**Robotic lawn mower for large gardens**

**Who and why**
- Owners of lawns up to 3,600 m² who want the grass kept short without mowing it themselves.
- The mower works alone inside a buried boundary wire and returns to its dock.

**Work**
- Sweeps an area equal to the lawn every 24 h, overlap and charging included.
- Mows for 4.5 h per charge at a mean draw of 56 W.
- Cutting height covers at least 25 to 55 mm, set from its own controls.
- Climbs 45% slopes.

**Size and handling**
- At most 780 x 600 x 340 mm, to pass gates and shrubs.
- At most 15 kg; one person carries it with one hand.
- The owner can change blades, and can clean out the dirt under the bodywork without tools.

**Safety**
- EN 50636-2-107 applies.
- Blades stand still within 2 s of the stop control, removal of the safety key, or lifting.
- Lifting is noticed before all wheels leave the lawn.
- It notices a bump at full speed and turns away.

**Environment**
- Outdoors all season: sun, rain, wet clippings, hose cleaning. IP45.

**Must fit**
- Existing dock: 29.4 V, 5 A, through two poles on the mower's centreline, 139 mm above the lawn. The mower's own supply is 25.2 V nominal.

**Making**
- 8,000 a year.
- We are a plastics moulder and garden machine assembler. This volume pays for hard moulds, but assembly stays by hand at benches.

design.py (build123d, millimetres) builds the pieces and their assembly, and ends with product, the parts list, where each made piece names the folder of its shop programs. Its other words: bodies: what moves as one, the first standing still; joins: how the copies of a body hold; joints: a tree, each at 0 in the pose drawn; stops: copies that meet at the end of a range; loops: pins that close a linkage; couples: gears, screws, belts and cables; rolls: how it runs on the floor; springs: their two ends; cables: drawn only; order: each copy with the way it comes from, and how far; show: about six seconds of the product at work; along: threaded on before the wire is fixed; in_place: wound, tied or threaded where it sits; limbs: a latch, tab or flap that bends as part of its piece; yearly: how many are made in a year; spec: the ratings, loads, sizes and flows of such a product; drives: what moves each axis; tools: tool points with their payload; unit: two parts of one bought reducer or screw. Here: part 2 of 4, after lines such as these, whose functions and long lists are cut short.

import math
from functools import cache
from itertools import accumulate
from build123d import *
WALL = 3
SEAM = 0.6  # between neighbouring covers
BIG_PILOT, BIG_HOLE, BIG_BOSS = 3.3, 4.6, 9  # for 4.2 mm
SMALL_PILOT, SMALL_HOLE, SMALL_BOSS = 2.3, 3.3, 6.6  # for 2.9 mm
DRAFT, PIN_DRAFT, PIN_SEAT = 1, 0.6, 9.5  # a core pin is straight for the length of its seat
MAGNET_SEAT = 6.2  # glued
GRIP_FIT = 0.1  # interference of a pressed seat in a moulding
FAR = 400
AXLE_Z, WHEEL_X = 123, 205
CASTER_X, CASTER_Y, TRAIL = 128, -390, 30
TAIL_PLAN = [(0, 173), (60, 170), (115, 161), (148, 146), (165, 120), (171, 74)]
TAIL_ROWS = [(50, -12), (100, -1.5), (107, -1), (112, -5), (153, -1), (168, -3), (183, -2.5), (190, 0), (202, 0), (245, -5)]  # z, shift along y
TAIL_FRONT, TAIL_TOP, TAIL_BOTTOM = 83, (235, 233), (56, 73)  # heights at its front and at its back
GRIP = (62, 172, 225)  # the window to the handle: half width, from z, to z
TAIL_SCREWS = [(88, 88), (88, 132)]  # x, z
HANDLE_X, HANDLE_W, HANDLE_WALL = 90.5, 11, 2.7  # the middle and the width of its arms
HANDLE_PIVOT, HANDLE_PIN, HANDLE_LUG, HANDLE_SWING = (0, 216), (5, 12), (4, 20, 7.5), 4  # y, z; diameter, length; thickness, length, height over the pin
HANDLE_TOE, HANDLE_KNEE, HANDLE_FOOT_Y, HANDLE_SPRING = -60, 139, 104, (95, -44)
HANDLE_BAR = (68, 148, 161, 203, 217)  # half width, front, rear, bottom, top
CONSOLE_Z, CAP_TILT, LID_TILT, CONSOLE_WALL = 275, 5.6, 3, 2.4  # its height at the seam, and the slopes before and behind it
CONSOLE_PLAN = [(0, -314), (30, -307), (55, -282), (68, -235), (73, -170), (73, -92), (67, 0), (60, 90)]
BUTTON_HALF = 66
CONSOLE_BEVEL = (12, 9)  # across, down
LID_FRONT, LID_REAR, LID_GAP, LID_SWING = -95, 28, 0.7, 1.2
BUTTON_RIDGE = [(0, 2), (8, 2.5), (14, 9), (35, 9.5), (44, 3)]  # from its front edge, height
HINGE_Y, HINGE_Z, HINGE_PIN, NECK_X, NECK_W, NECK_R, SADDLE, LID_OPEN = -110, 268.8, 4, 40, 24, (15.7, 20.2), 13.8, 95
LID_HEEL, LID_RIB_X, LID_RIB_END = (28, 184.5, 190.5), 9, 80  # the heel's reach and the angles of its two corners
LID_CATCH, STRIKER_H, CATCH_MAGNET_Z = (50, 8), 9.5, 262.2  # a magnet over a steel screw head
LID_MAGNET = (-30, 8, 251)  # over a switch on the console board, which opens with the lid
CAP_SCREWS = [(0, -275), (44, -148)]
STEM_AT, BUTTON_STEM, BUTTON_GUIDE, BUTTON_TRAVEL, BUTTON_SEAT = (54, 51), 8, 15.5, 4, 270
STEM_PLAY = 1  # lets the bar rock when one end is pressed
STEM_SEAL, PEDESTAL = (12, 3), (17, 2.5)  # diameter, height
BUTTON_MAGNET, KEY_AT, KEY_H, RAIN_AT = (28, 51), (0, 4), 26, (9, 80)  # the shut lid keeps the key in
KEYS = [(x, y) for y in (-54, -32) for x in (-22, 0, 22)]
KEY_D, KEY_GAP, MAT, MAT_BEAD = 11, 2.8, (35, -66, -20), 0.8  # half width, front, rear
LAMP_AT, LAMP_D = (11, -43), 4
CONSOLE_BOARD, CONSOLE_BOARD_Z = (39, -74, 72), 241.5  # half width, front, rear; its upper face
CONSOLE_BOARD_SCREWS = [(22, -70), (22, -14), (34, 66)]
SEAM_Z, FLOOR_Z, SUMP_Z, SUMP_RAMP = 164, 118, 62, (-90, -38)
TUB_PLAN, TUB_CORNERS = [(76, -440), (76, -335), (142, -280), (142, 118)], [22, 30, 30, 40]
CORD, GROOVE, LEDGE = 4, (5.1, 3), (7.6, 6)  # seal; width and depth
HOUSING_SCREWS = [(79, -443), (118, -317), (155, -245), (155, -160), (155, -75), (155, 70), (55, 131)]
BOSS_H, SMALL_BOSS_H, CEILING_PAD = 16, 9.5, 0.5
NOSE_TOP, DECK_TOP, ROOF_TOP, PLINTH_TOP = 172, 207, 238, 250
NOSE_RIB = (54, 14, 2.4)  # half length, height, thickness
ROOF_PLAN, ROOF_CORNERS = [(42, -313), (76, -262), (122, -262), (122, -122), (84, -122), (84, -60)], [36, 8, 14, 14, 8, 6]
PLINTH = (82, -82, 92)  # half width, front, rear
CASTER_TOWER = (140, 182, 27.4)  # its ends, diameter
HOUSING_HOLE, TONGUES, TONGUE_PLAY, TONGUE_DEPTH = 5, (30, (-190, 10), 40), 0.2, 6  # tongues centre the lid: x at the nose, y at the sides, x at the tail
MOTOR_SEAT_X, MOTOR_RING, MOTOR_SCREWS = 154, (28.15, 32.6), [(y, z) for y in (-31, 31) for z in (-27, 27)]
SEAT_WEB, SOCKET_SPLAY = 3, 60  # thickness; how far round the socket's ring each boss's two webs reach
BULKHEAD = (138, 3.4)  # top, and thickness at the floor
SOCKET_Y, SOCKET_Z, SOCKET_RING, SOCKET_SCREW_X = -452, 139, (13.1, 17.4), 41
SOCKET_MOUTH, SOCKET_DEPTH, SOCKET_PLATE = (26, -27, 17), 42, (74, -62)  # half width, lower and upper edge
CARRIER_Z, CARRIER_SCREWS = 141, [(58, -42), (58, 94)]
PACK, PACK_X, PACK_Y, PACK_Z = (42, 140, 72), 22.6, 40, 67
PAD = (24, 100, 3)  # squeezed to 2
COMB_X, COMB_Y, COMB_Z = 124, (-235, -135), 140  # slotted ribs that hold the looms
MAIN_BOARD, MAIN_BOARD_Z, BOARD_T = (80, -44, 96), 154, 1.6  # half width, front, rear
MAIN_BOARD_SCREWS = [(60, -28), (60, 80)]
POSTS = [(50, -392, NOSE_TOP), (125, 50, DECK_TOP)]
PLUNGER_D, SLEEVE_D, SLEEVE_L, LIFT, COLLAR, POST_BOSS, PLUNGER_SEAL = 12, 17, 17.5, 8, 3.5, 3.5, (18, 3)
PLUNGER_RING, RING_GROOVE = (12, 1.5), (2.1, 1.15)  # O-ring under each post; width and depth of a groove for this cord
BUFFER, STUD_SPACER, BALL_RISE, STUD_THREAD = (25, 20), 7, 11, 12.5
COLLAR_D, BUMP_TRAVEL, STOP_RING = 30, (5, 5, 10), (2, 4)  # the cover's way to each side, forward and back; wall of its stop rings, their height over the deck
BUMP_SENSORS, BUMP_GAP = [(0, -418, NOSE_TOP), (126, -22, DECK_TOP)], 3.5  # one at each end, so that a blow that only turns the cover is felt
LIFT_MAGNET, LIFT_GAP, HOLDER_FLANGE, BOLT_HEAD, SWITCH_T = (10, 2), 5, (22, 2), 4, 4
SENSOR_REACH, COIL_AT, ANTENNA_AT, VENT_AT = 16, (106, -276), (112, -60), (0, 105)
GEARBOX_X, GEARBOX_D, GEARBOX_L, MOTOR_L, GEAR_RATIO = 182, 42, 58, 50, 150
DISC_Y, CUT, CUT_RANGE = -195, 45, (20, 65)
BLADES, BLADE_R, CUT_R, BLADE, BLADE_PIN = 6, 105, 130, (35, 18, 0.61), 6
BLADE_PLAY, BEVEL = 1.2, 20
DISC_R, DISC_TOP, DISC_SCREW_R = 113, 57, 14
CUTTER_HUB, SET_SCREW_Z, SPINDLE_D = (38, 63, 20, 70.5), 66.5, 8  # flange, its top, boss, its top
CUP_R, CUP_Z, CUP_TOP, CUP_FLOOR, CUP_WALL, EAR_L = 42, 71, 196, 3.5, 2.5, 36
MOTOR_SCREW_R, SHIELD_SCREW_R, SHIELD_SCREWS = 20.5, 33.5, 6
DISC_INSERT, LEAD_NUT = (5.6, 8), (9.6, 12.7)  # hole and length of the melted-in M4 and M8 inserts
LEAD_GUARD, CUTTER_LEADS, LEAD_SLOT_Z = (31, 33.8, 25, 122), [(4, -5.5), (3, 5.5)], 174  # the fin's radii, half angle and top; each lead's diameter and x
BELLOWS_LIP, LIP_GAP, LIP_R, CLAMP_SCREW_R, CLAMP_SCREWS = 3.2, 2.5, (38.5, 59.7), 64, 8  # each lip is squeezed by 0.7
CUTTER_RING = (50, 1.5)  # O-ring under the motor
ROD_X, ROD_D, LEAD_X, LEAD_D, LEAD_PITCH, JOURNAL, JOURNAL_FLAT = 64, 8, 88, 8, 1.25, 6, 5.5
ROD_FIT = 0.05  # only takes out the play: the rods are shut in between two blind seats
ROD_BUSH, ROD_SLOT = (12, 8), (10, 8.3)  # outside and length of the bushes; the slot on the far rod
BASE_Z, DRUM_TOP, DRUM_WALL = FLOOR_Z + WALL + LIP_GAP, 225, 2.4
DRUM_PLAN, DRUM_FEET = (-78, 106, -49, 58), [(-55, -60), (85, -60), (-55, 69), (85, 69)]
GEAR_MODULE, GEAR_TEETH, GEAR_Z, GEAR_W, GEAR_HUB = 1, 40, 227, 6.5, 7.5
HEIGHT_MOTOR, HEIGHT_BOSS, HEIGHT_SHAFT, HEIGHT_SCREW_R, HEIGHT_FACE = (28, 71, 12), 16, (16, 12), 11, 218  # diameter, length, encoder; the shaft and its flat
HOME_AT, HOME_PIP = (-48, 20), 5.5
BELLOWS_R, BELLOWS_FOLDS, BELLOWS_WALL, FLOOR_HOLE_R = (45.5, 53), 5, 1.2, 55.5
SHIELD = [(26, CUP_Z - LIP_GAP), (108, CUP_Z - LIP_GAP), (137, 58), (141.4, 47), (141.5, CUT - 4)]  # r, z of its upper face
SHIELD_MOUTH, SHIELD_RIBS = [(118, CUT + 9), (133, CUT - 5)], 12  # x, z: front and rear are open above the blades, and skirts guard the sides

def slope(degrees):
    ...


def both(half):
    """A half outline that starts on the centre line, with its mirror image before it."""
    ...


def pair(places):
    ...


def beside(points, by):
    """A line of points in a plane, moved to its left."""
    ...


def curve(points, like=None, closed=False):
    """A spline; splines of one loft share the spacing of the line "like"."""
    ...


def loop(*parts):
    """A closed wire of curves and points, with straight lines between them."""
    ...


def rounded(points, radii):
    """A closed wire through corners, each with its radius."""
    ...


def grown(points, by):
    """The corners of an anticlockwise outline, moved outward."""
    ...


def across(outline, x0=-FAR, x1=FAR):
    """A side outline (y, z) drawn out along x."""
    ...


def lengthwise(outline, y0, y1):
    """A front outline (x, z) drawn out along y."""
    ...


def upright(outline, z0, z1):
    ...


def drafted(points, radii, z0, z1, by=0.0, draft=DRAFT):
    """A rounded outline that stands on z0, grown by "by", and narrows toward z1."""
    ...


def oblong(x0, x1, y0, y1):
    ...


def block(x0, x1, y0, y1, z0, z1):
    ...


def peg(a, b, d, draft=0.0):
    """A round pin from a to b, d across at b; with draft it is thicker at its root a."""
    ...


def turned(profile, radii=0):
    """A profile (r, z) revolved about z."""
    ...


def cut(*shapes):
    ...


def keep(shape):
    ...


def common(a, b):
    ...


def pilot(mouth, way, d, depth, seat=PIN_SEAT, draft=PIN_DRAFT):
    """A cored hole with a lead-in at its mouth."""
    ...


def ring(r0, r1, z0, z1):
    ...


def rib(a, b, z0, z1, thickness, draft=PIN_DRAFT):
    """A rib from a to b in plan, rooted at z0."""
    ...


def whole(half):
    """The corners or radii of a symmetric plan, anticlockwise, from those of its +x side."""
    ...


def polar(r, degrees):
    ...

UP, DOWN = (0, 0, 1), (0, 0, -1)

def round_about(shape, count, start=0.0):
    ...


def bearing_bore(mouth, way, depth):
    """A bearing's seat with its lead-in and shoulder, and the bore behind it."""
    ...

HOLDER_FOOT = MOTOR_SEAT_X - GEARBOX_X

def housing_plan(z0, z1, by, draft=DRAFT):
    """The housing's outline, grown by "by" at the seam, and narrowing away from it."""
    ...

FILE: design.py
@cache
def tub_form(inset):
    floor = beside([(-460, FLOOR_Z), (SUMP_RAMP[0], FLOOR_Z), (SUMP_RAMP[1], SUMP_Z), (140, SUMP_Z)], inset)
    with BuildPart() as form:
        add(housing_plan(SEAM_Z + 10, 40, -inset))
        keep(across(rounded([*floor, (140, 200), (-460, 200)], [0, 20 + inset, 20 - inset, 0, 0, 0])))
        fillet([e for e in form.edges() if e.bounding_box().max.Z < FLOOR_Z + inset + 0.1 and sum(abs(f.normal_at().Z) > 0.3 for f in form.faces() if e in f.edges()) == 1], 9 - inset)
        for x, y in pair(CARRIER_SCREWS):  # hollow columns under the board carrier
            cut(peg((x, y, 50), (x, y, CARRIER_Z - BOSS_H - WALL + inset), 9 + 2 * inset, 1.5))
    return form.part


def motor_place(side):
    return Plane((side * GEARBOX_X, 0, AXLE_Z), x_dir=(0, 1, 0), z_dir=(side, 0, 0)).location


def seat_ring(inner, outer, length, screws, splays=(0,)):
    """A ring that rises by length to z = 0, with a counterbore for an O-ring of 2 mm, and webs to the screws' bosses."""
    with BuildPart() as seat:
        add(turned([(0, -length), (outer, -length), (outer - 0.2, 0), (0, 0)]))
        add([rib(polar(outer - 2, math.degrees(math.atan2(y, x)) + splay), (x, y), -length, -0.5, SEAT_WEB) for x, y in screws for splay in splays])
        cut(turned([(0, -length), (inner - 0.15, -length), (inner, -1.5), (inner + 2.65, -1.5), (inner + 2.7, 0), (0, 0)]))
    return seat.part


SOCKET = Plane((0, SOCKET_Y, SOCKET_Z), x_dir=(1, 0, 0), z_dir=(0, -1, 0)).location
TUB_SIDE, TUB_FRONT, TUB_REAR = TUB_PLAN[-1][0], TUB_PLAN[0][1], TUB_PLAN[-1][1]
TAIL_SEAT = HOUSING_SCREWS[-1][1]


def tub_ports():
    """The ways through the wall for the gearmotors and the charging leads."""
    return [*(peg((s * (TUB_SIDE - 5), 0, AXLE_Z), (s * MOTOR_SEAT_X, 0, AXLE_Z), GEARBOX_D + 10) for s in (1, -1)), peg((0, TUB_FRONT + 5, SOCKET_Z), (0, SOCKET_Y, SOCKET_Z), 22)]


def level_bosses():
    """Mouth and inward direction of each boss that stands out of the tub's walls."""
    return ([((s * MOTOR_SEAT_X, y, AXLE_Z + z), (-s, 0, 0)) for s in (1, -1) for y, z in MOTOR_SCREWS]
            + [((x, SOCKET_Y, SOCKET_Z), (0, 1, 0)) for x in (SOCKET_SCREW_X, -SOCKET_SCREW_X)] + [((x, TAIL_SEAT, z), (0, -1, 0)) for x, z in pair(TAIL_SCREWS)])


def bulkheads():
    """Walls from the gearmotors' seats to the carrier's columns, and between the front two: they carry the wheels' moment across the tub."""
    (top, thick), seats = BULKHEAD, [(TUB_SIDE, side * MOTOR_SCREWS[-1][0]) for side in (-1, 1)]
    lines = [*zip(pair(seats), pair(CARRIER_SCREWS)), pair(CARRIER_SCREWS[:1])]
    return [common(rib(a, b, SUMP_Z, top, thick), tub_form(WALL / 2)) for a, b in lines]


def lugs(z0, z1):
    """Ears outside the seal for the housing's screws, widest at z0."""
    return [Pos(x, y) * drafted(oblong(-6.7, 6.7, -6.7, 6.7), 4.5, z0, z1) for x, y in pair(HOUSING_SCREWS)]


BUFFER_FOOT, PLUNGER_END = POST_BOSS + COLLAR, -SLEEVE_L - LIFT  # from the deck
LIFT_MAGNET_Z = PLUNGER_END - HOLDER_FLANGE[1] - BOLT_HEAD - LIFT_MAGNET[1]
LIFT_SENSORS = [(x, y + SENSOR_REACH, z + LIFT_MAGNET_Z - LIFT_GAP - SWITCH_T) for x, y, z in pair(POSTS)]  # their screws; all four posts are watched
HANDLE_SENSOR = (-HANDLE_X, HANDLE_FOOT_Y, DECK_TOP)
CEILING_SCREWS = [(x - math.copysign(SENSOR_REACH, x), y, z) for x, y, z in (*BUMP_SENSORS, HANDLE_SENSOR)]
COIL_SCREWS = [(x, y, FLOOR_Z + WALL + SMALL_BOSS_H) for x, y in pair([COIL_AT])]
CLAMP_RING = [polar(CLAMP_SCREW_R, (k + 0.5) * 360 / CLAMP_SCREWS) for k in range(CLAMP_SCREWS)]


@cache
def make_tub():
    floor, (tower_z, tower_top, tower_d) = FLOOR_Z + WALL, CASTER_TOWER
    with BuildPart() as tub:
        add(tub_form(0))
        add(housing_plan(SEAM_Z, SEAM_Z - LEDGE[1], LEDGE[0]))
        add(lugs(SEAM_Z, SEAM_Z - WALL))
        for side in (1, -1):  # ribbed caster arms
            tower = (side * CASTER_X, CASTER_Y)
            roots = [(side * x, y) for x, y in ((TUB_PLAN[0][0] - 2, -418), (TUB_PLAN[0][0] - 2, CASTER_Y), (TUB_PLAN[0][0] - 2, -358), (103, -312))]
            arm = [(side * x, y) for x, y in ((70, -428), (CASTER_X + 17, CASTER_Y - 16), (CASTER_X + 17, CASTER_Y + 9), (104, -305), (70, -330))]
            add(drafted(arm[::side], [0, 10, 10, 0, 0][::side], SEAM_Z, SEAM_Z - WALL))
            add(peg((*tower, SEAM_Z), (*tower, tower_z), tower_d, 0.6))
            add([rib(root, tower, SEAM_Z - 1, tower_z + 2, 2.6) for root in roots])
            add(motor_place(side) * Pos(0, 0, HOLDER_FOOT) * seat_ring(*MOTOR_RING, 14, MOTOR_SCREWS))
        add(SOCKET * seat_ring(*SOCKET_RING, 18, pair([(SOCKET_SCREW_X, 0)]), (SOCKET_SPLAY, -SOCKET_SPLAY)))
        add([peg(Vector(mouth) + Vector(way) * 16, mouth, BIG_BOSS - 0.6, DRAFT) for mouth, way in level_bosses()])
        add([peg((x, y, SEAM_Z - 1), (x, y, SEAM_Z - BOSS_H), BIG_BOSS - 0.6, DRAFT) for x, y in pair(HOUSING_SCREWS)])
        add([peg((x, DISC_Y + y, floor - 1), (x, DISC_Y + y, floor - BOSS_H), BIG_BOSS - 0.6, DRAFT) for x, y in DRUM_FEET + CLAMP_RING])
        add(Pos(0, DISC_Y, floor) * turned([(FLOOR_HOLE_R + 2.8, -1), (FLOOR_HOLE_R + 5.6, -1), (FLOOR_HOLE_R + 5.4, 1 - BOSS_H), (FLOOR_HOLE_R + 3, 1 - BOSS_H)]))  # keeps the bellows' seat flat
        cut(tub_form(WALL))
        cut(block(-FAR, FAR, -500, FAR, SEAM_Z, FAR))
        cut(housing_plan(SEAM_Z, SEAM_Z - GROOVE[1], GROOVE[0] + 0.03).cut(housing_plan(SEAM_Z + 1, SEAM_Z - GROOVE[1] - 1, -0.06, -DRAFT)))
        add([peg((x, y, CARRIER_Z - BOSS_H - 1), (x, y, CARRIER_Z), BIG_BOSS - 0.6, DRAFT) for x, y in pair(CARRIER_SCREWS)])
        add(bulkheads())
        add([peg((x, y, floor - 1), (x, y, z), SMALL_BOSS, DRAFT) for x, y, z in LIFT_SENSORS[:2] + COIL_SCREWS])
        add([peg((x, CASTER_Y, SEAM_Z), (x, CASTER_Y, tower_top), tower_d, 0.6) for x in (CASTER_X, -CASTER_X)])
        front, rear, edge = PACK_Y - PACK[1] / 2 - 1.6, PACK_Y + PACK[1] / 2 + 1.6, PACK_X + PACK[0] / 2 + 1.6
        for a, b in [*(((x, -20), (x, 78)) for x in (-edge, 0, edge)), *(((x - 12, y), (x + 12, y)) for x in (PACK_X, -PACK_X) for y in (front,))]:  # cradle of the packs
            add(rib(a, b, SUMP_Z + 1.5, SUMP_Z + 20, 2.2))
        add([rib((x, rear - 1.1), (x, TUB_REAR - 3), SUMP_Z + 4, SUMP_Z + 40, 2.4) for x in (PACK_X, -PACK_X)])
        for x, y in pair([(COMB_X, y) for y in COMB_Y]):
            comb = common(rib((x - math.copysign(8, x), y), (math.copysign(TUB_SIDE, x), y), floor - 1, SEAM_Z - 1, 2.6), tub_form(WALL / 2))
            add(comb.cut(drafted(oblong(x - 1.3, x + 1.3, y - 3, y + 3), 0, COMB_Z, SEAM_Z, 0, -DRAFT)))
        cut(*tub_ports(), peg((0, DISC_Y, FLOOR_Z - 1), (0, DISC_Y, floor + 1), 2 * FLOOR_HOLE_R))
        cut(*(pilot(mouth, way, BIG_PILOT, 13.2) for mouth, way in level_bosses()))
        cut(*(pilot((x, y, SEAM_Z), DOWN, BIG_PILOT, BOSS_H - 2) for x, y in pair(HOUSING_SCREWS)))
        cut(*(pilot((x, DISC_Y + y, floor), DOWN, BIG_PILOT, BOSS_H - 2) for x, y in DRUM_FEET + CLAMP_RING))
        cut(*(pilot((x, y, CARRIER_Z), DOWN, BIG_PILOT, BOSS_H + 0.5) for x, y in pair(CARRIER_SCREWS)))
        cut(*(pilot((x, y, z), DOWN, SMALL_PILOT, z - floor + 0.5) for x, y, z in LIFT_SENSORS[:2] + COIL_SCREWS))
        cut(*(bearing_bore((x, CASTER_Y, z), way, (tower_top - tower_z) / 2) for x in (CASTER_X, -CASTER_X) for z, way in ((tower_top, DOWN), (tower_z, UP))))
    return tub.part


@cache
def top_form(inset):
    step = beside([(-460, NOSE_TOP), (-350, NOSE_TOP), (-322, DECK_TOP), (140, DECK_TOP)], -inset)
    half, front, rear = PLINTH
    with BuildPart() as form:
        add(housing_plan(SEAM_Z - 10, 220, -inset))
        keep(across(rounded([*step, (140, 100), (-460, 100)], [0, 8 + inset, 12 - inset, 0, 0, 0])))
        add(drafted(whole(ROOF_PLAN), whole(ROOF_CORNERS), DECK_TOP - 8, ROOF_TOP - inset, -inset, 2))
        add(drafted(oblong(-half, half, front, rear), 8, DECK_TOP - 8, PLINTH_TOP - inset, 1 - inset, 1.2))
    return form.part


def tongues():
    """Ribs that run down the lid's wall and on into the tub."""
    nose, sides, tail = TONGUES
    spots = [*((s * nose, TUB_FRONT, -90, NOSE_TOP) for s in (1, -1)), *((s * TUB_SIDE, y, 90 - 90 * s, DECK_TOP) for s in (1, -1) for y in sides), *((s * tail, TUB_REAR, 90, DECK_TOP) for s in (1, -1))]
    face, foot, ribs = -WALL - TONGUE_PLAY, SEAM_Z - TONGUE_DEPTH, []
    for x, y, turn, deck in spots:
        side = loop((-2, deck - 1), (-2, SEAM_Z), (face, SEAM_Z), (face - 0.1, foot + 2.5), (face - 1.3, foot), (face - 4.5, foot), (face - 5.5, deck - 1))
        ribs.append(Pos(x, y) * Rot(0, 0, turn) * common(lengthwise(side, -3, 3), rib((-12, 0), (2, 0), deck - 1, foot, 2.6)))
    return ribs


def handle_bores(d):
    return [peg((s * (HANDLE_X - HANDLE_W / 2 - 0.5), *HANDLE_PIVOT), (s * (HANDLE_X + HANDLE_W / 2 + 0.5), *HANDLE_PIVOT), d) for s in (1, -1)]


@cache
def make_upper_chassis():
    """Lid of the sealed housing; its plinth carries the console."""
    under = PLINTH_TOP - WALL
    with BuildPart() as top:
        add(top_form(0))
        add(housing_plan(SEAM_Z, SEAM_Z + WALL, LEDGE[0]))
        add(lugs(SEAM_Z, SEAM_Z + WALL))
        cut(top_form(WALL))
        cut(block(-FAR, FAR, -500, FAR, 100, SEAM_Z))
        add(tongues())
        (half, height, thick), y = NOSE_RIB, TUB_FRONT + WALL / 2 + 0.2
        add(rib((-half, y), (half, y), NOSE_TOP - 1, NOSE_TOP + height, thick))  # holds the low nose down on the seal between its two screws
        (pivot_y, pivot_z), (thick, length, over) = HANDLE_PIVOT, HANDLE_LUG
        for x in (HANDLE_X, -HANDLE_X):  # lugs of the handle
            add(drafted(oblong(x - thick / 2, x + thick / 2, pivot_y - length / 2, pivot_y + length / 2), 1, DECK_TOP - 1, pivot_z + over, 0, PIN_DRAFT))
        cut(*handle_bores(HANDLE_PIN[0] + 0.25))
        add([Pos(x, y, DECK_TOP) * turned([(4.4, -1), (6.4, -1), (6.2, 3), (4.6, 3)]) for x, y in pair([HANDLE_SPRING])])  # centre the handle's springs
        for x, y, z in pair(POSTS):  # guides of the cover's plungers
            add(peg((x, y, z - 1), (x, y, z - SLEEVE_L), SLEEVE_D - 0.4, 0.6))
            add(peg((x, y, z - 1), (x, y, z + POST_BOSS), BUFFER[0], DRAFT))
            cut(pilot((x, y, z), DOWN, PLUNGER_D + 0.25, SLEEVE_L + 1), pilot((x, y, z + POST_BOSS), DOWN, PLUNGER_SEAL[0] - GRIP_FIT, POST_BOSS))
        for x, y in pair([STEM_AT]):  # guides of the stop button
            add(peg((x, y, PLINTH_TOP - 1), (x, y, PLINTH_TOP + BUTTON_GUIDE), BUTTON_STEM + 4.6, 0.6))
            add(peg((x, y, PLINTH_TOP - 1), (x, y, PLINTH_TOP + PEDESTAL[1]), PEDESTAL[0], DRAFT))
            cut(pilot((x, y, PLINTH_TOP + BUTTON_GUIDE), DOWN, BUTTON_STEM + STEM_PLAY, BUTTON_GUIDE + 0.4), pilot((x, y, under), UP, STEM_SEAL[0] - GRIP_FIT, STEM_SEAL[1]))
        hanging = [*((x, y, z - WALL, CEILING_PAD) for x, y, z in CEILING_SCREWS), *((x, y, DECK_TOP - WALL, SMALL_BOSS_H) for x, y in pair([ANTENNA_AT])),
                   *((x, y, under, under - CONSOLE_BOARD_Z) for x, y in pair(CONSOLE_BOARD_SCREWS))]
        add([peg((x, y, z + 1), (x, y, z - h), SMALL_BOSS - 0.6, DRAFT) for x, y, z, h in hanging])
        add([peg((x, y, z + WALL - 1), (x, y, z - h + 10.5), SMALL_BOSS - 0.6, DRAFT) for x, y, z, h in hanging if h + WALL < 10.5])  # keeps their holes blind
        cut(*(pilot((x, y, z - h), UP, SMALL_PILOT, 8.7) for x, y, z, h in hanging))
        add(peg((*LID_CATCH, PLINTH_TOP - 1), (*LID_CATCH, PLINTH_TOP + STRIKER_H), SMALL_BOSS, DRAFT))
        cut(pilot((*LID_CATCH, PLINTH_TOP + STRIKER_H), DOWN, SMALL_PILOT, 10.2))
        for x in (NECK_X - SADDLE, NECK_X + SADDLE):  # saddles of the lid's hinge, which the console cap closes
            for side in (1, -1):
                add(Pos(side * x, HINGE_Y) * drafted(oblong(-1.6, 1.6, -9, 9), 0, ROOF_TOP - 1, HINGE_Z + 1.2, 0.25, 0.6))
                cut(across(loop(Edge.make_three_point_arc(*((HINGE_Y + dy, HINGE_Z + dz) for dy, dz in (polar(HINGE_PIN / 2 + 0.15, a) for a in (180, 270, 0)))),
                                (HINGE_Y + HINGE_PIN / 2 + 0.5, HINGE_Z + 3), (HINGE_Y - HINGE_PIN / 2 - 0.5, HINGE_Z + 3)), side * x - 2, side * x + 2))
        heel = HINGE_Y + polar(LID_HEEL[0], LID_HEEL[2] + LID_OPEN)[0]
        add([rib((x, heel - 0.04), (x, PLINTH[1] + 1), ROOF_TOP - 1, ROOF_TOP + 8.5, 2.6) for x, in pair([(NECK_X - LID_RIB_X,), (NECK_X + LID_RIB_X,)])])  # stops of the open lid
        add(Pos(*KEY_AT) * drafted(oblong(-9, 9, -9, 9), 4, PLINTH_TOP - 1, PLINTH_TOP + 8))  # socket of the safety key
        cut(Pos(*KEY_AT) * drafted(oblong(-6.4, 6.4, -6.4, 6.4), 2, PLINTH_TOP + 9, PLINTH_TOP))
        holes = [*((x, y, SEAM_Z + WALL, HOUSING_HOLE) for x, y in pair(HOUSING_SCREWS)), *((x, y, ROOF_TOP, BIG_HOLE) for x, y in both(CAP_SCREWS)), *((x, y, PLINTH_TOP, KEY_D + 0.8) for x, y in KEYS),
                 *((x, y, PLINTH_TOP, LAMP_D + 0.3) for x, y in pair([LAMP_AT])), *((x, y, PLINTH_TOP, 3.2) for x, y in pair([RAIN_AT])), (*VENT_AT, DECK_TOP, 9.9)]
        cut(*(peg((x, y, z - WALL - 0.5), (x, y, z + 0.5), d) for x, y, z, d in holes))
    return top.part


HANDLE_TOP = DECK_TOP + BUTTON_SEAT - PLINTH_TOP - PEDESTAL[1] + HANDLE_WALL  # it takes the stop button's springs
HANDLE_MAGNET_Z = DECK_TOP + 0.3


def handle_form(inset):
    """Two arms and the bar between them, with a cup for each spring."""
    (half, front, rear, bottom, top), outer, inner = HANDLE_BAR, HANDLE_X + HANDLE_W / 2, HANDLE_X - HANDLE_W / 2
    side = [(inner, HANDLE_TOE), (outer, HANDLE_TOE), (outer, HANDLE_KNEE), (half + 4, rear)]
    plan = [*whole(side), *whole([(inner, HANDLE_KNEE - 5), (half, front)])[::-1]]
    radii = [*whole([0, 0, 20, 20]), *whole([9, 9])]
    crown = beside([(HANDLE_TOE - 5, HANDLE_TOP), (HANDLE_PIVOT[0] + 30, HANDLE_TOP), (front - 15, top), (rear - 3, top), (rear + 5, top - 8)], -inset)
    with BuildPart() as form:
        add(drafted(plan, radii, bottom - 2, HANDLE_TOP + 1, 0.15 - inset, PIN_DRAFT))
        add([peg((x, y, bottom - 2), (x, y, HANDLE_TOP + 1), 2 * (10.7 - inset), PIN_DRAFT) for x, y in pair([HANDLE_SPRING])])
        keep(across(loop(*crown, (rear + 5, bottom - 3), (HANDLE_TOE - 5, bottom - 3))))
    return form.part


def under_handle(up=0.0):
    """All that lies below the handle's edge; its toes meet the deck at the end of its swing."""
    pivot_y, pivot_z = HANDLE_PIVOT
    toe = pivot_z + (DECK_TOP - pivot_z) / math.cos(math.radians(HANDLE_SWING)) + (pivot_y - HANDLE_TOE) * slope(HANDLE_SWING)
    edge = [(HANDLE_TOE - 9, toe), (HANDLE_TOE + 3, toe), (pivot_y - 12, DECK_TOP + 1.5), (HANDLE_KNEE - 6, DECK_TOP + 1.5), (HANDLE_BAR[1] - 4, HANDLE_BAR[3]), (HANDLE_BAR[2] + 9, HANDLE_BAR[3])]
    return across(loop(*beside(edge, up), (edge[-1][0], 190), (edge[0][0], 190)))


@cache
def make_handle():
    with BuildPart() as handle:
        add(handle_form(0))
        cut(handle_form(HANDLE_WALL))
        cut(under_handle())
        for x in (HANDLE_X, -HANDLE_X):  # feet that rest on the deck; one holds the magnet
            foot = (x, HANDLE_FOOT_Y, DECK_TOP)
            add(common(peg((x, HANDLE_FOOT_Y, HANDLE_TOP), foot, 9, PIN_DRAFT), handle_form(0.6)))
            cut(pilot(foot, UP, MAGNET_SEAT, HANDLE_MAGNET_Z + 3 - DECK_TOP), common(peg(foot, (x, HANDLE_FOOT_Y, HANDLE_TOP), 4.4, PIN_DRAFT), handle_form(HANDLE_WALL)))
        cut(*handle_bores(HANDLE_PIN[0] - GRIP_FIT / 2))
    return handle.part


@cache
def make_board_carrier():
    """Holds the packs down, and the main board and the rear lift switches up."""
    (x, front), (_, rear), top = *CARRIER_SCREWS, CARRIER_Z + WALL
    with BuildPart() as carrier:
        add(drafted(oblong(-x - 9, x + 9, front - 8, rear + 8), 8, CARRIER_Z, top))
        add([rib((-x + 8, y), (x - 8, y), top - 1, top + 5, 2) for y in (front + 2, 2, 26, 50, rear - 2)])
        add([rib((s * (x - 12), front - 2), (s * (x - 12), rear + 2), top - 1, top + 7, 2.2) for s in (1, -1)])
        add([peg((*p, top - 1), (*p, MAIN_BOARD_Z), SMALL_BOSS, DRAFT) for p in pair(MAIN_BOARD_SCREWS)])
        for u, v, z in LIFT_SENSORS[2:]:
            ends = sorted((math.copysign(x - 13, u), u + math.copysign(7, u)))
            add(drafted(oblong(*ends, v - 8, v + 8), 4, CARRIER_Z, top))
            add([rib((math.copysign(x - 12, u), v + dy), (u + math.copysign(2, u), v + dy), top - 1, top + 6, 2) for dy in (-6.4, 6.4)])
            add(peg((u, v, top - 1), (u, v, z), SMALL_BOSS - 0.6, DRAFT))
            cut(pilot((u, v, z), DOWN, SMALL_PILOT, z - top + 0.5))
        cut(*(pilot((*p, MAIN_BOARD_Z), DOWN, SMALL_PILOT, MAIN_BOARD_Z - top + 0.5) for p in pair(MAIN_BOARD_SCREWS)))
        cut(*(peg((*p, CARRIER_Z - 1), (*p, top + 1), BIG_HOLE) for p in pair(CARRIER_SCREWS)))
        cut(*(upright(rounded(oblong(-40, 40, y - 7, y + 7), 5), CARRIER_Z - 1, top + 1) for y in (14, 38)))  # cooling air
    return carrier.part


def make_pack_pad():
    """Foam above and below each pack."""
    with BuildPart() as pad:
        with BuildSketch():
            RectangleRounded(*PAD[:2], 4)
        extrude(amount=PAD[2])
    return pad.part


@cache
def make_plunger():
    r, length, middle, (wide, deep) = PLUNGER_D / 2, POST_BOSS + SLEEVE_L + LIFT, sum(PLUNGER_RING) / 2, RING_GROOVE
    with BuildPart() as plunger:
        add(turned([(0, COLLAR), (COLLAR_D / 2, COLLAR), (COLLAR_D / 2, 0), (r, 0), (r - 0.26, 0.5 - length), (r - 0.7, -length), (0, -length)]))
        cut(pilot((0, 0, -length), UP, 7.4, length + COLLAR + 1, 1, DRAFT))
        cut(turned(oblong(middle - wide / 2, middle + wide / 2, COLLAR - deep, COLLAR + 1), 0.3))  # its O-ring keeps water out of the bore
    return plunger.part


@cache
def make_magnet_holder():
    """Seats the lift spring, and holds a magnet against the steel head of the screw that clamps it."""
    (flange, thick), (magnet, height) = HOLDER_FLANGE, LIFT_MAGNET
    r, mouth = magnet / 2 + 0.1, -thick - BOLT_HEAD - height
    with BuildPart() as holder:
        add(turned([(3.2, 0), (flange / 2, 0), (flange / 2, -thick), (r + 2.1, -thick), (r + 1.9, mouth), (3.2, mouth)]))
        cut(pilot((0, 0, mouth), UP, 2 * r, BOLT_HEAD + height))
    return holder.part


# ================================================================ charging socket: z runs forward from the tub's seat
CONTACT_T, CONTACT_W, CONTACT_TAB, CONTACT_X = 0.8, 14, 6.3, 5
TAB_DETENT, TAB_LEAD_IN = (1.65, 4.2), 1  # its hole, and how far that lies from the end
CONTACT_LEGS, CONTACT_BENDS, CONTACT_RADIUS = (24, 22, 8), (14, -40), 2  # tail, leaf, lip
CONTACT_TAIL, CONTACT_SEAT = -16, 1.5  # the leaf's full width stands in the wall


@cache
def make_charge_socket():
    half, low, high = SOCKET_MOUTH
    mouth, spigot = oblong(-half, half, low, high), SOCKET_RING[0] - 0.15
    with BuildPart() as socket:
        add(drafted(oblong(-SOCKET_PLATE[0], SOCKET_PLATE[0], SOCKET_PLATE[1], high + 1.5), 12, 0, WALL))
        add(drafted(mouth, 4, 1, SOCKET_DEPTH))
        cut(drafted(mouth, 5, SOCKET_DEPTH + 1, WALL, -2.8))
        add(rib((0, low + 2), (0, high - 2), 1, SOCKET_DEPTH - 6, 3.2, 0.6))  # keeps the two poles apart
        for x in (SOCKET_SCREW_X, -SOCKET_SCREW_X):
            add(Pos(x, 0) * turned([(9.6, 1), (12.6, 1), (12.2, 22), (10, 22)]))
            cut(peg((x, 0, -1), (x, 0, WALL + 1), BIG_HOLE))
        add(turned([(spigot - 2.4, 1), (spigot, 1), (spigot - 0.08, -6), (spigot - 0.6, -7), (spigot - 2.2, -7)]))
        cut(*contact_slots(CONTACT_TAB, -1), *contact_slots(CONTACT_W, CONTACT_SEAT))
    return socket.part


def contact_slots(width, z):
    return [block(x - CONTACT_T / 2, x + CONTACT_T / 2, -width / 2, width / 2, z, WALL + 1) for x in (CONTACT_X, -CONTACT_X)]


def make_potting():
    """Fills the socket's spigot, and so seals and locks the contacts."""
    r = SOCKET_RING[0] - 2.55
    with BuildPart() as potting:
        add(turned([(0, 0), (r, 0), (r + 0.12, -5), (0, -5)]))
        cut(*contact_slots(CONTACT_TAB, -6))
    return potting.part


def contact_outline():
    """Across the strip, against the distance from the tail's end."""
    shoulder, length = CONTACT_SEAT - CONTACT_TAIL, sum(CONTACT_LEGS) + 5
    side = [(0, CONTACT_TAB / 2 - TAB_LEAD_IN), (TAB_LEAD_IN, CONTACT_TAB / 2), (shoulder, CONTACT_TAB / 2), (shoulder, CONTACT_W / 2), (length, CONTACT_W / 2)]
    return [(x, -y) for x, y in side] + side[::-1]


@cache
def make_contact():
    """A leaf along x with a 6.3 x 0.8 tab (DIN 46244) for its lead."""
    line, heading = [(0, CONTACT_T / 2)], 0
    for leg, turn in zip(CONTACT_LEGS, (0, *CONTACT_BENDS)):
        heading += turn
        line.append(tuple(Vector(line[-1]) + Vector(polar(leg, heading)))[:2])
    inner, outer = CONTACT_RADIUS, CONTACT_RADIUS + CONTACT_T
    side = rounded(beside(line, -CONTACT_T / 2) + beside(line, CONTACT_T / 2)[::-1], [0, outer, inner, 0, 0, outer, inner, 0])
    with BuildPart() as contact:
        add(lengthwise(side, -CONTACT_W, CONTACT_W))
        keep(upright(rounded(contact_outline(), 0.4), -1, 20))
        cut(peg((TAB_DETENT[1], 0, -1), (TAB_DETENT[1], 0, 2), TAB_DETENT[0]))
    return contact.part

# ================================================================ tail cover
@cache
def tail_form(inset):
    plan = both(TAIL_PLAN)[::-1]
    side = grown([(TAIL_FRONT, TAIL_BOTTOM[0]), (186, TAIL_BOTTOM[1]), (186, TAIL_TOP[1]), (TAIL_FRONT, TAIL_TOP[0])], -inset)
    with BuildPart() as form:
        add(Solid.make_loft([Pos(0, shift, z) * loop(curve(beside(plan, inset), plan)) for z, shift in TAIL_ROWS], True))
        keep(across(loop(*side).moved(Pos(-1.5 * inset, 0))))
        cut(*(peg((x, 180, z), (x, TAIL_SEAT + WALL - inset, z), 10 + 2 * inset, 2) for x, z in pair(TAIL_SCREWS)))
    return form.part


@cache
def make_tail_cover():
    with BuildPart() as tail:
        add(tail_form(0))
        cut(tail_form(WALL))
        cut(*(peg((x, TAIL_SEAT - 1, z), (x, TAIL_SEAT + WALL + 1, z), BIG_HOLE) for x, z in pair(TAIL_SCREWS)))
        cut(*tail_notch())
        cut(lengthwise(rounded(oblong(-GRIP[0], *GRIP), 10), 140, 180))
    return tail.part


def tail_notch(by=0.0):
    """Room for the tub and the plinth."""
    rooms = ((oblong(-TUB_SIDE - 3, TUB_SIDE + 3, 40, 75), TUB_REAR + 1), (oblong(-TUB_SIDE + 4, TUB_SIDE - 4, 220, 260), PLINTH[2] + 4))
    return [Rot(90, 0, 0) * drafted(outline, 0, -60, -rear - by, by) for outline, rear in rooms]


# ================================================================ console
def console_top(tilt):
    return Pos(0, LID_FRONT, CONSOLE_Z) * Rot(tilt, 0, 0) * Pos(0, -LID_FRONT, 0)


@cache
def console_form(inset, tilt=CAP_TILT):
    plan, (wide, high) = both(CONSOLE_PLAN), CONSOLE_BEVEL
    section = beside([(-45 * slope(CAP_TILT + 1.4), -high - 45), (0, -high), (wide, 0), (wide + 10, 0)], -inset)[:3]
    return console_top(tilt) * Solid.make_loft([Pos(0, 0, z) * loop(curve(beside(plan, u), plan)) for u, z in section], True)


def cap_span():
    return across(loop((-FAR, ROOF_TOP), (LID_FRONT - SEAM / 2, ROOF_TOP), (LID_FRONT - SEAM / 2 - 0.5, 290), (-FAR, 290)))


def lid_span():
    return across(loop((LID_FRONT + LID_GAP, PLINTH_TOP), (LID_REAR - LID_SWING, PLINTH_TOP), (LID_REAR - LID_SWING - 0.4, 290), (LID_FRONT + LID_GAP + 0.4, 290)))


def neck_slab(x):
    """The width of a swan neck, with its draft."""
    low, high = NECK_W / 2 - 0.35, NECK_W / 2
    return Pos(0, HINGE_Y, HINGE_Z) * lengthwise(loop((x - low, -22), (x + low, -22), (x + high, 8), (x - high, 8)), -40, 30)


def magnet_post(x, y, z, form):
    """A cored post that hangs from a shell, with a magnet's seat at its foot."""
    add(common(peg((x, y, 295), (x, y, z), 9, 0.6), form(CONSOLE_WALL / 2)))
    cut(pilot((x, y, z), UP, MAGNET_SEAT, 3), common(peg((x, y, z), (x, y, 295), 4.4, PIN_DRAFT), form(CONSOLE_WALL - 0.4)))


@cache
def make_console_cap():
    with BuildPart() as cap:
        add(console_form(0))
        cut(console_form(CONSOLE_WALL))
        keep(cap_span())
        for x, y in both(CAP_SCREWS):
            add(common(peg((x, y, 280), (x, y, ROOF_TOP), BIG_BOSS - 1, 0.6), console_form(CONSOLE_WALL / 2)))
            cut(common(pilot((x, y, ROOF_TOP), UP, BIG_PILOT, 40), console_form(CONSOLE_WALL - 0.4)))
    return cap.part


@cache
def make_lid():
    (inner, outer), (reach, upper, lower) = NECK_R, LID_HEEL
    arc = lambda r, a, b: Edge.make_three_point_arc(*(polar(r, t) for t in (a, (a + b) / 2, b)))
    neck = loop((outer - 0.2, 5), arc(outer, 0, -97), (-2.9, -3.4), polar(reach, lower), polar(reach, upper), (0, HINGE_PIN / 2 - 0.2), (HINGE_PIN / 2 - 0.3, 0), arc(inner, -82, -3), (inner + 0.3, 5))
    gusset = Pos(0, HINGE_Y, HINGE_Z) * across(loop((outer - 1, 5), (outer - 2.5, -7), (LID_RIB_END, 7.6), (LID_RIB_END, 8.4)))
    with BuildPart() as lid:
        add(console_form(0, LID_TILT))
        cut(console_form(CONSOLE_WALL, LID_TILT))
        keep(lid_span())
        for x in (NECK_X, -NECK_X):  # swan necks with their heels, pins and ribs
            add(common(Pos(0, HINGE_Y, HINGE_Z) * across(neck), neck_slab(x)))
            add(peg((x - SADDLE - 2, HINGE_Y, HINGE_Z), (x + SADDLE + 2, HINGE_Y, HINGE_Z), HINGE_PIN))
            add([common(gusset, rib((x + dx, HINGE_Y), (x + dx, 0), 280, 255, 2.2)) for dx in (LID_RIB_X, -LID_RIB_X)])
        for place in ((*LID_CATCH, CATCH_MAGNET_Z), LID_MAGNET):
            magnet_post(*place, lambda inset: console_form(inset, LID_TILT))
    return lid.part


@cache
def button_form(inset):
    front, ridge, half = LID_REAR - 0.5, BUTTON_RIDGE, BUTTON_HALF
    side = [(front - 2.6, -40), *((front + y, z) for y, z in ridge), (front + ridge[-1][0] + 0.5, -40)]
    section = beside([(-half - 1.5, -40), (-half, -5), (-half + 28, 16), (half - 28, 16), (half, -5), (half + 1.5, -40)], -inset)
    profile = rounded(beside(side, -inset), [0, *(3.2 - inset,) * len(ridge), 0])
    return Pos(0, 1.6, 0) * console_top(LID_TILT) * common(across(profile), lengthwise(rounded(section, [0, 5 - inset, 0, 0, 5 - inset, 0]), 0, 100))


BUTTON_FOOT, STEM_FOOT, BUTTON_MAGNET_Z = PLINTH_TOP + BUTTON_TRAVEL, PLINTH_TOP - WALL, PLINTH_TOP + BUTTON_TRAVEL + 1


@cache
def make_stop_button():
    with BuildPart() as button:
        add(button_form(0))
        cut(button_form(CONSOLE_WALL))
        keep(block(-99, 99, 0, 100, BUTTON_FOOT, 300))
        for x, y in pair([STEM_AT]):  # stems, with ribs that seat the springs
            add(common(peg((x, y, 295), (x, y, STEM_FOOT), BUTTON_STEM - 0.1, PIN_DRAFT), button_form(CONSOLE_WALL / 2)))
            add([common(rib((x - dx, y - dy), (x + dx, y + dy), 295, BUTTON_SEAT, 1.9), button_form(CONSOLE_WALL / 2)) for dx, dy in ((7.9, 0), (0, 7.9))])
            cut(pilot((x, y, STEM_FOOT), UP, BIG_PILOT, 35))
        for x, y in pair([BUTTON_MAGNET]):
            magnet_post(x, y, BUTTON_MAGNET_Z, button_form)
    return button.part


@cache
def make_key_mat():
    """Seals the keys' holes, and pipes the light of two lamps."""
    (half, front, rear), foot, top = MAT, CONSOLE_BOARD_Z, PLINTH_TOP - WALL
    with BuildPart() as mat:
        add(drafted(oblong(-half, half, front, rear), 6, foot, top))
        add(drafted(oblong(-half, half, front, rear), 6, top - 0.5, top + MAT_BEAD, -0.6).cut(drafted(oblong(-half, half, front, rear), 6, top - 1, top + 2, -2, -DRAFT)))
        cut(drafted(oblong(-half, half, front, rear), 6, foot - 1, top - 1, -2.5))
        for x, y in KEYS:
            add(Pos(x, y) * turned([(0, foot + KEY_GAP), (2, foot + KEY_GAP), (2.4, top - 0.5), (KEY_D / 2, top - 0.5), (KEY_D / 2 - 0.2, top + 6), (0, top + 6)], [0, 0, 0, 0, 1, 0]))
        add([peg((x, y, top - 0.5), (x, y, PLINTH_TOP), LAMP_D - 0.1, DRAFT) for x, y in pair([LAMP_AT])])
    return mat.part


@cache
def make_safety_key():
    """Its magnet closes a reed contact on the console board."""
    with BuildPart() as key:
        add(drafted(oblong(-6.15, 6.15, -6.15, 6.15), 2, 9, 0))
        add(drafted(oblong(-6.15, 6.15, -1.5, 1.5), 1, 8, KEY_H))
        cut(pilot((0, 0, 0), UP, MAGNET_SEAT, 3), peg((0, 0, 0), (0, 0, 6.5), 5, 1))
    return key.part


def board(size, screws, plugs=()):
    half, front, rear = size
    with BuildPart() as bare:
        with BuildSketch():
            with Locations((0, (front + rear) / 2)):
                RectangleRounded(2 * half, rear - front, 3)
            with Locations(*pair(screws)):
                Circle(1.6, mode=Mode.SUBTRACT)
            for poles, (x, y, turn) in plugs:  # JST VH: pins of 1.14 square, and a locating peg
                first = -VH_PITCH * (poles - 1) / 2
                with Locations(Pos(x, y) * Rot(0, 0, turn)):
                    with GridLocations(VH_PITCH, 0, poles, 1):
                        Circle(0.85, mode=Mode.SUBTRACT)
                    with Locations((first - 1.5, 3.4)):
                        Circle(0.725, mode=Mode.SUBTRACT)
        extrude(amount=BOARD_T)
    return bare.part


def make_main_board():
    return board(MAIN_BOARD, MAIN_BOARD_SCREWS, [(PLUGS[kind][1], place) for kind, place in MAIN_PLUGS.values() if PLUGS[kind][0] == "VH"])


def make_console_board():
    return board(CONSOLE_BOARD, CONSOLE_BOARD_SCREWS)


# ================================================================ cutter and height drive
DISC_Z = CUT + BLADE_PLAY
STOP_LOW, STOP_HIGH = CUP_TOP - EAR_L + CUT_RANGE[0] - CUT, CUP_TOP + CUT_RANGE[1] - CUT
BASE_TOP, DRUM_UNDER = BASE_Z + WALL, DRUM_TOP - WALL
PINION_AT = (LEAD_X, GEAR_MODULE * GEAR_TEETH + 0.15)
LEAD_SHOULDERS = (BASE_TOP + 7, DRUM_UNDER - 2.5)


@cache
def make_blade():
    """The pivot is the origin and the tip points to +x."""
    (length, width, t), tip = BLADE, CUT_R - BLADE_R
    land = t / slope(BEVEL)
    with BuildPart() as blade:
        with BuildSketch():
            with Locations((tip - length / 2, 0)):
                RectangleRounded(length, width, 0.5)
            Circle(BLADE_PIN / 2 + 0.1, mode=Mode.SUBTRACT)
        extrude(amount=t)
        keep(across(loop((-width / 2, 0), (width / 2, 0), (width / 2 - land, t), (land - width / 2, t))))
    return blade.part


@cache
def make_disc():
    centre = DISC_TOP - WALL
    with BuildPart() as disc:
        add(turned([(7.05, centre), (30, centre), (74, DISC_Z), (DISC_R, DISC_Z), (DISC_R - 0.15, DISC_Z + 7), (DISC_R - 2.4, DISC_Z + 7), (DISC_R - 2.6, DISC_Z + WALL), (74.3, DISC_Z + WALL), (30.3, DISC_TOP), (7.05, DISC_TOP)]))
        add(round_about(peg((BLADE_R, 0, DISC_Z + 1), (BLADE_R, 0, DISC_Z + 10), 11, DRAFT), BLADES))
        add(round_about(rib((46, 0), (BLADE_R - 4, 0), DISC_TOP - 1.4, DISC_Z + 1, 1.8, -0.6).cut(turned([(0, 0), (0, centre + 1), (30, centre + 1), (74, DISC_Z + 1), (74, 0)])), BLADES))
        cut(*round_about(peg((BLADE_R, 0, DISC_Z - 1), (BLADE_R, 0, DISC_Z + 11), DISC_INSERT[0]), BLADES))
        cut(*round_about(peg((DISC_SCREW_R, 0, centre - 1), (DISC_SCREW_R, 0, DISC_TOP + 1), 4.4), 3, 60))
    return disc.part


HUB_FOOT = DISC_TOP - WALL


@cache
def make_disc_hub():
    flange, flange_top, boss, top = CUTTER_HUB
    with BuildPart() as hub:
        add(turned([(SPINDLE_D / 2, HUB_FOOT), (6.5, HUB_FOOT), (7, HUB_FOOT + 0.5), (7, DISC_TOP), (flange / 2, DISC_TOP), (flange / 2, flange_top), (boss / 2, flange_top), (boss / 2, top), (SPINDLE_D / 2 + 0.4, top), (SPINDLE_D / 2, top - 0.4)]))
        cut(*round_about(peg((DISC_SCREW_R, 0, DISC_TOP - 1), (DISC_SCREW_R, 0, flange_top + 1), 4), 3, 60))
        cut(peg((0, 0, SET_SCREW_Z), (boss, 0, SET_SCREW_Z), 4))
    return hub.part


SHIELD_RING = [polar(SHIELD_SCREW_R, (k + 0.5) * 360 / SHIELD_SCREWS) for k in range(SHIELD_SCREWS)]


def shield_mouth(up=0.0):
    edge = beside(pair(SHIELD_MOUTH)[::-2] + SHIELD_MOUTH, up)
    return lengthwise(loop(*edge, (edge[-1][0], 25), (edge[0][0], 25)), -200, 200)


@cache
def make_shield():
    (bore, top), (flat, _), (edge, low) = SHIELD[:3]
    above = lengthwise(loop((56, top - 1), (57, top + 6), (flat - 6, top + 6), (edge - 5, low + 1), (flat, top - 2)), -3, 3)
    below = lengthwise(loop((bore + 1, top - 1), (bore + 1.5, top - WALL - 5), (48, top - WALL - 5), (80, top - WALL + 0.5), (80, top - 1)), -3, 3)
    with BuildPart() as shield:
        add(turned(SHIELD + beside(SHIELD, -WALL)[::-1], [0, 20, 12, 0, 0, 0, 0, 12 - WALL, 20 - WALL, 0]))
        cut(shield_mouth())
        add(round_about(common(above, rib((50, 0), (edge, 0), low, top + 7, 2.4)), SHIELD_RIBS, 180 / SHIELD_RIBS))
        add(round_about(common(below, rib((bore, 0), (85, 0), top, top - 9, 2.2)), SHIELD_RIBS, 180 / SHIELD_RIBS))
        add(turned([(LIP_R[0] - 2.2, top - 1), (LIP_R[0] - 0.2, top - 1), (LIP_R[0] - 0.3, CUP_Z), (LIP_R[0] - 2.1, CUP_Z)]))  # centres the bellows and limits its squeeze
        add([peg((x, y, top - 1), (x, y, CUP_Z), 8, DRAFT) for x, y in SHIELD_RING])
        cut(*(peg((x, y, top - 4), (x, y, CUP_Z + 1), BIG_HOLE) for x, y in SHIELD_RING))
    return shield.part


def cup_form(inset):
    return peg((0, 0, CUP_TOP + inset), (0, 0, CUP_Z + inset * CUP_FLOOR / CUP_WALL), 2 * (CUP_R - inset), DRAFT)


def cup_notches(by=0.0):
    """The ways out for the motor's leads, which they pinch."""
    slot = lambda x, w: grown([(x - w / 2, LEAD_SLOT_Z), (x + w / 2, LEAD_SLOT_Z), (x + w / 2 + 1.4, CUP_TOP + 5), (x - w / 2 - 1.4, CUP_TOP + 5)], by)
    return [lengthwise(rounded(slot(x, d - 0.2), [d / 2 - 0.2 + by] * 2 + [0, 0]), 30 - by, 60) for d, x in CUTTER_LEADS]


def lead_guard():
    """A fin between the motor's bell and its leads, tied to the cup's wall."""
    (inner, outer, half, top), floor = LEAD_GUARD, CUP_Z + CUP_FLOOR - 1
    lean = (top - floor) * slope(PIN_DRAFT)
    fin = common(turned([(inner, floor), (outer, floor), (outer - lean, top), (inner + lean, top)]), drafted([(0, 0), polar(60, 90 - half), polar(60, 90 + half)], 0, floor, top, 0, PIN_DRAFT))
    return [fin, rib((0, inner + 1.2), (0, CUP_R - 0.8), floor, top, 2.6)]


@cache
def make_motor_cup():
    floor, ear = CUP_Z + CUP_FLOOR, CUP_TOP - EAR_L
    with BuildPart() as cup:
        add(cup_form(0))
        add(drafted([(-ROD_X - 10, -9), (-30, -33), (30, -33), (LEAD_X + 10, -9), (LEAD_X + 10, 9), (30, 33), (-46, 33), (-ROD_X - 10, 9)], [8, 0, 0, 7, 7, 0, 8, 8], CUP_TOP, CUP_TOP - WALL))
        add([peg((x, 0, CUP_TOP - 1), (x, 0, ear), 17.4, 0.6) for x in (ROD_X, -ROD_X)])
        add(peg((LEAD_X, 0, CUP_TOP - 1), (LEAD_X, 0, CUP_TOP - 14), 16, 0.6))
        add(peg((*HOME_AT, CUP_TOP - 1), (*HOME_AT, CUP_TOP + HOME_PIP), 10, 0.6))
        add([rib((x * 0.6, 0), (x, 0), CUP_TOP - 1, ear + 1, 2.6) for x in (ROD_X, -ROD_X)])
        add(rib((ROD_X, 0), (LEAD_X, 0), CUP_TOP - 1, CUP_TOP - 13, 2.6))
        cut(cup_form(CUP_WALL))
        add([peg((x, y, floor - 1), (x, y, floor + 10), BIG_BOSS - 0.8, DRAFT) for x, y in SHIELD_RING])
        add(lead_guard())
        cut(*cup_notches(), pilot((0, 0, floor), DOWN, 22.1, CUP_FLOOR + 1), pilot((*HOME_AT, CUP_TOP + HOME_PIP), DOWN, MAGNET_SEAT, 3), pilot((LEAD_X, 0, CUP_TOP), DOWN, LEAD_NUT[0], 15))
        cut(peg((*HOME_AT, CUP_TOP + HOME_PIP), (*HOME_AT, CUP_TOP), 4.4, PIN_DRAFT))  # cores the post under the home magnet
        cut(*(pilot((ROD_X, 0, z), way, ROD_BUSH[0] - GRIP_FIT, EAR_L / 2, ROD_BUSH[1], DRAFT) for z, way in ((CUP_TOP, DOWN), (ear, UP))))
        slot = oblong(-ROD_X - ROD_SLOT[0] / 2, -ROD_X + ROD_SLOT[0] / 2, -ROD_SLOT[1] / 2, ROD_SLOT[1] / 2)
        cut(*(drafted(slot, 4, CUP_TOP - EAR_L / 2, z, 0, -PIN_DRAFT) for z in (CUP_TOP + 1, ear - 1)))  # only stops the cup turning, so the guide can't bind
        middle, (wide, deep) = sum(CUTTER_RING) / 2, RING_GROOVE
        cut(ring(middle - wide / 2, middle + wide / 2, floor - deep, floor + 0.1))
        cut(*round_about(peg((MOTOR_SCREW_R, 0, CUP_Z - 1), (MOTOR_SCREW_R, 0, floor + 1), 4.4), 4, 45))
        cut(*(pilot((x, y, CUP_Z), UP, BIG_PILOT, 11.4) for x, y in SHIELD_RING))
    return cup.part


def bellows_line():
    """The middle of its wall, from the shield to the tub's floor."""
    low, high = CUP_Z - LIP_GAP / 2, BASE_Z - LIP_GAP / 2
    folds = [(BELLOWS_R[k % 2], low + 4 + (high - low - 6.5) * k / (2 * BELLOWS_FOLDS)) for k in range(2 * BELLOWS_FOLDS)]
    return low, high, [(BELLOWS_R[0], low), *folds, (BELLOWS_R[0] + 1, high - 3), (BELLOWS_R[0] + 1, high)]


@cache
def make_bellows():
    low, high, line = bellows_line()
    with BuildPart() as bellows:
        add(turned(beside(line, -BELLOWS_WALL / 2) + beside(line, BELLOWS_WALL / 2)[::-1]))
        add(ring(LIP_R[0], BELLOWS_R[0] + BELLOWS_WALL / 2, low - BELLOWS_LIP / 2, low + BELLOWS_LIP / 2))
        add(ring(BELLOWS_R[0] + 1 - BELLOWS_WALL / 2, LIP_R[1], high - BELLOWS_LIP / 2, high + BELLOWS_LIP / 2))
    return bellows.part


@cache
def make_guide_base():
    """Clamps the bellows to the tub, and seats the rods and the lead screw."""
    (x0, y0), (x1, _), (_, y1) = DRUM_FEET[:3]
    with BuildPart() as base:
        add(drafted(oblong(DRUM_PLAN[0] - 5, DRUM_PLAN[1] + 5, y0 - 9, y1 + 9), 18, BASE_Z, BASE_TOP))
        add(turned([(46, BASE_TOP - 1), (48.4, BASE_TOP - 1), (48.2, BASE_TOP + 6), (46, BASE_TOP + 6)]))
        add([peg((x, y, BASE_Z + 1), (x, y, FLOOR_Z + WALL), 8, DRAFT) for x, y in DRUM_FEET + CLAMP_RING])  # centre the bellows and limit its squeeze
        add([peg((x, 0, BASE_TOP - 1), (x, 0, STOP_LOW), 14, DRAFT) for x in (ROD_X, -ROD_X)])
        add(peg((LEAD_X, 0, BASE_TOP - 1), (LEAD_X, 0, LEAD_SHOULDERS[0] - 2), 15.6, DRAFT))
        cut(peg((0, 0, BASE_Z - 1), (0, 0, BASE_TOP + 7), 92.4, DRAFT), pilot((LEAD_X, 0, LEAD_SHOULDERS[0] - 2), DOWN, 10 - GRIP_FIT, 5.6))
        cut(*(pilot((x, 0, STOP_LOW), DOWN, ROD_D - ROD_FIT, STOP_LOW - BASE_TOP) for x in (ROD_X, -ROD_X)))
        cut(*(peg((x, y, FLOOR_Z), (x, y, BASE_TOP + 1), BIG_HOLE) for x, y in DRUM_FEET + CLAMP_RING))
    return base.part


def drum_form(inset):
    return drafted(oblong(*DRUM_PLAN), 16, BASE_TOP - inset, DRUM_TOP - inset * WALL / DRUM_WALL, 2.6 - inset, 1.5)


def drum_arches(by=0.0):
    arch = lambda a, b, top: rounded(grown([(a, BASE_TOP - 5), (b, BASE_TOP - 5), (b - 4, top), (a + 4, top)], by), [0, 0, 14 + by, 14 + by])
    return [lengthwise(arch(-42, 70, DRUM_TOP - 18), -100, 100), across(arch(-28, 34, DRUM_TOP - 24), -120, 140)]


HEIGHT_HOLES = [polar(HEIGHT_SCREW_R, 45 + 90 * k) for k in range(4)]
HEIGHT_SCREWS = [(PINION_AT[0] + dx, PINION_AT[1] + dy) for dx, dy in HEIGHT_HOLES]
HOME_SCREW = (HOME_AT[0], HOME_AT[1] + SENSOR_REACH)


@cache
def make_guide_frame():
    with BuildPart() as frame:
        add(drum_form(0))
        for x, y in DRUM_FEET:
            add(drafted(oblong(x - 8, x + 8, min(y - 7, y * 0.75), max(y + 7, y * 0.75)), 5, BASE_TOP, BASE_TOP + WALL))
        cut(drum_form(DRUM_WALL))
        for arch in drum_arches():
            cut(arch)
        add([peg((x, 0, DRUM_UNDER + 1), (x, 0, STOP_HIGH), 14, DRAFT) for x in (ROD_X, -ROD_X)])
        add(peg((*HOME_SCREW, DRUM_UNDER + 1), (*HOME_SCREW, STOP_HIGH + 1), SMALL_BOSS, DRAFT))
        add(peg((*PINION_AT, DRUM_UNDER + 1), (*PINION_AT, HEIGHT_FACE), HEIGHT_MOTOR[0], DRAFT))
        cut(*(pilot((x, 0, STOP_HIGH), UP, ROD_D + 0.1, DRUM_UNDER - STOP_HIGH + 0.3) for x in (ROD_X, -ROD_X)))
        cut(pilot((LEAD_X, 0, DRUM_UNDER), UP, 10 - GRIP_FIT, WALL + 1), peg((0, 0, DRUM_UNDER - 1), (0, 0, DRUM_TOP + 1), 64))
        cut(pilot((*PINION_AT, HEIGHT_FACE), UP, HEIGHT_BOSS + 0.1, 4), peg((*PINION_AT, HEIGHT_FACE), (*PINION_AT, DRUM_TOP + 1), JOURNAL + 3))
        cut(pilot((*HOME_SCREW, DRUM_TOP), DOWN, SMALL_PILOT, 9), *(peg((x, y, BASE_TOP - 1), (x, y, BASE_TOP + WALL + 1), BIG_HOLE) for x, y in DRUM_FEET))
        cut(*(Pos(x, y, DRUM_TOP) * turned([(0, -8), (1.7, -8), (1.7, -1.7), (3.4, 0), (3.4, 1), (0, 1)]) for x, y in HEIGHT_SCREWS))
    return frame.part


ROD_L = 95


def make_guide_rod():
    with BuildPart() as rod:
        Cylinder(ROD_D / 2, ROD_L, align=(Align.CENTER, Align.CENTER, Align.MIN))
        chamfer(rod.edges().filter_by(GeomType.CIRCLE), 0.5)
    return rod.part


LEAD_FOOT, LEAD_COLLAR, LEAD_NECK, LEAD_TOP, LEAD_CENTRE = LEAD_SHOULDERS[0] - 6, (11, 3), (6.2, 3), GEAR_Z + GEAR_W, 1.6
LEAD_THREAD = (LEAD_SHOULDERS[0] + LEAD_COLLAR[1] + LEAD_NECK[1], LEAD_SHOULDERS[1])


@cache
def make_lead_screw():
    (low, high), j, r, (collar, thick), neck = LEAD_SHOULDERS, JOURNAL / 2 - 0.02, LEAD_D / 2, LEAD_COLLAR, LEAD_NECK[0] / 2
    with BuildPart() as screw:
        add(turned([(0, LEAD_FOOT), (j - 0.5, LEAD_FOOT), (j, LEAD_FOOT + 0.5), (j, low), (collar / 2, low), (collar / 2, low + thick), (neck, low + thick), (neck, LEAD_THREAD[0]), (r, LEAD_THREAD[0]),
                    (r, high - 0.5), (r - 0.5, high), (j, high), (j, LEAD_TOP - 0.5), (j - 0.5, LEAD_TOP), (LEAD_CENTRE * slope(30), LEAD_TOP), (0, LEAD_TOP - LEAD_CENTRE)]))
        cut(block(JOURNAL_FLAT - JOURNAL / 2, 5, -5, 5, GEAR_Z, LEAD_TOP + 1))
    return screw.part


@cache
def make_gear():
    pitch, pressure = GEAR_MODULE * GEAR_TEETH / 2, math.radians(20)
    root, tip, base = pitch - 1.25 * GEAR_MODULE, pitch + GEAR_MODULE, pitch * math.cos(pressure)
    involute = lambda a: math.tan(a) - a
    half = lambda r: math.degrees((math.pi * GEAR_MODULE / 4 - 0.03) / pitch + involute(pressure) - involute(math.acos(min(base / r, 1))))
    flank = lambda k, side: Edge.make_three_point_arc(*(polar(r, k * 360 / GEAR_TEETH + side * half(r)) for r in (root, pitch, tip)[::-side]))
    with BuildPart() as gear:
        add(upright(loop(*(flank(k, side) for k in range(GEAR_TEETH) for side in (-1, 1))), 0, GEAR_W))
        cut(turned([(5.8, 2.6), (root - 2.2, 2.6), (root - 2, GEAR_W + 1), (5.6, GEAR_W + 1)]))
        add(peg((0, 0, 1), (0, 0, GEAR_HUB), 11))  # ends 0.5 under the roof, which keeps the gear on
        cut(pilot((0, 0, 0), UP, JOURNAL - 0.04 - GRIP_FIT, GEAR_HUB + 1).cut(block(JOURNAL_FLAT - JOURNAL / 2 - 0.03, 5, -5, 5, -1, GEAR_HUB + 2)))
    return gear.part


# ================================================================ standard parts and bought units
def revolved(profile):
    with BuildPart() as part:
        add(turned(profile))
    return part.part
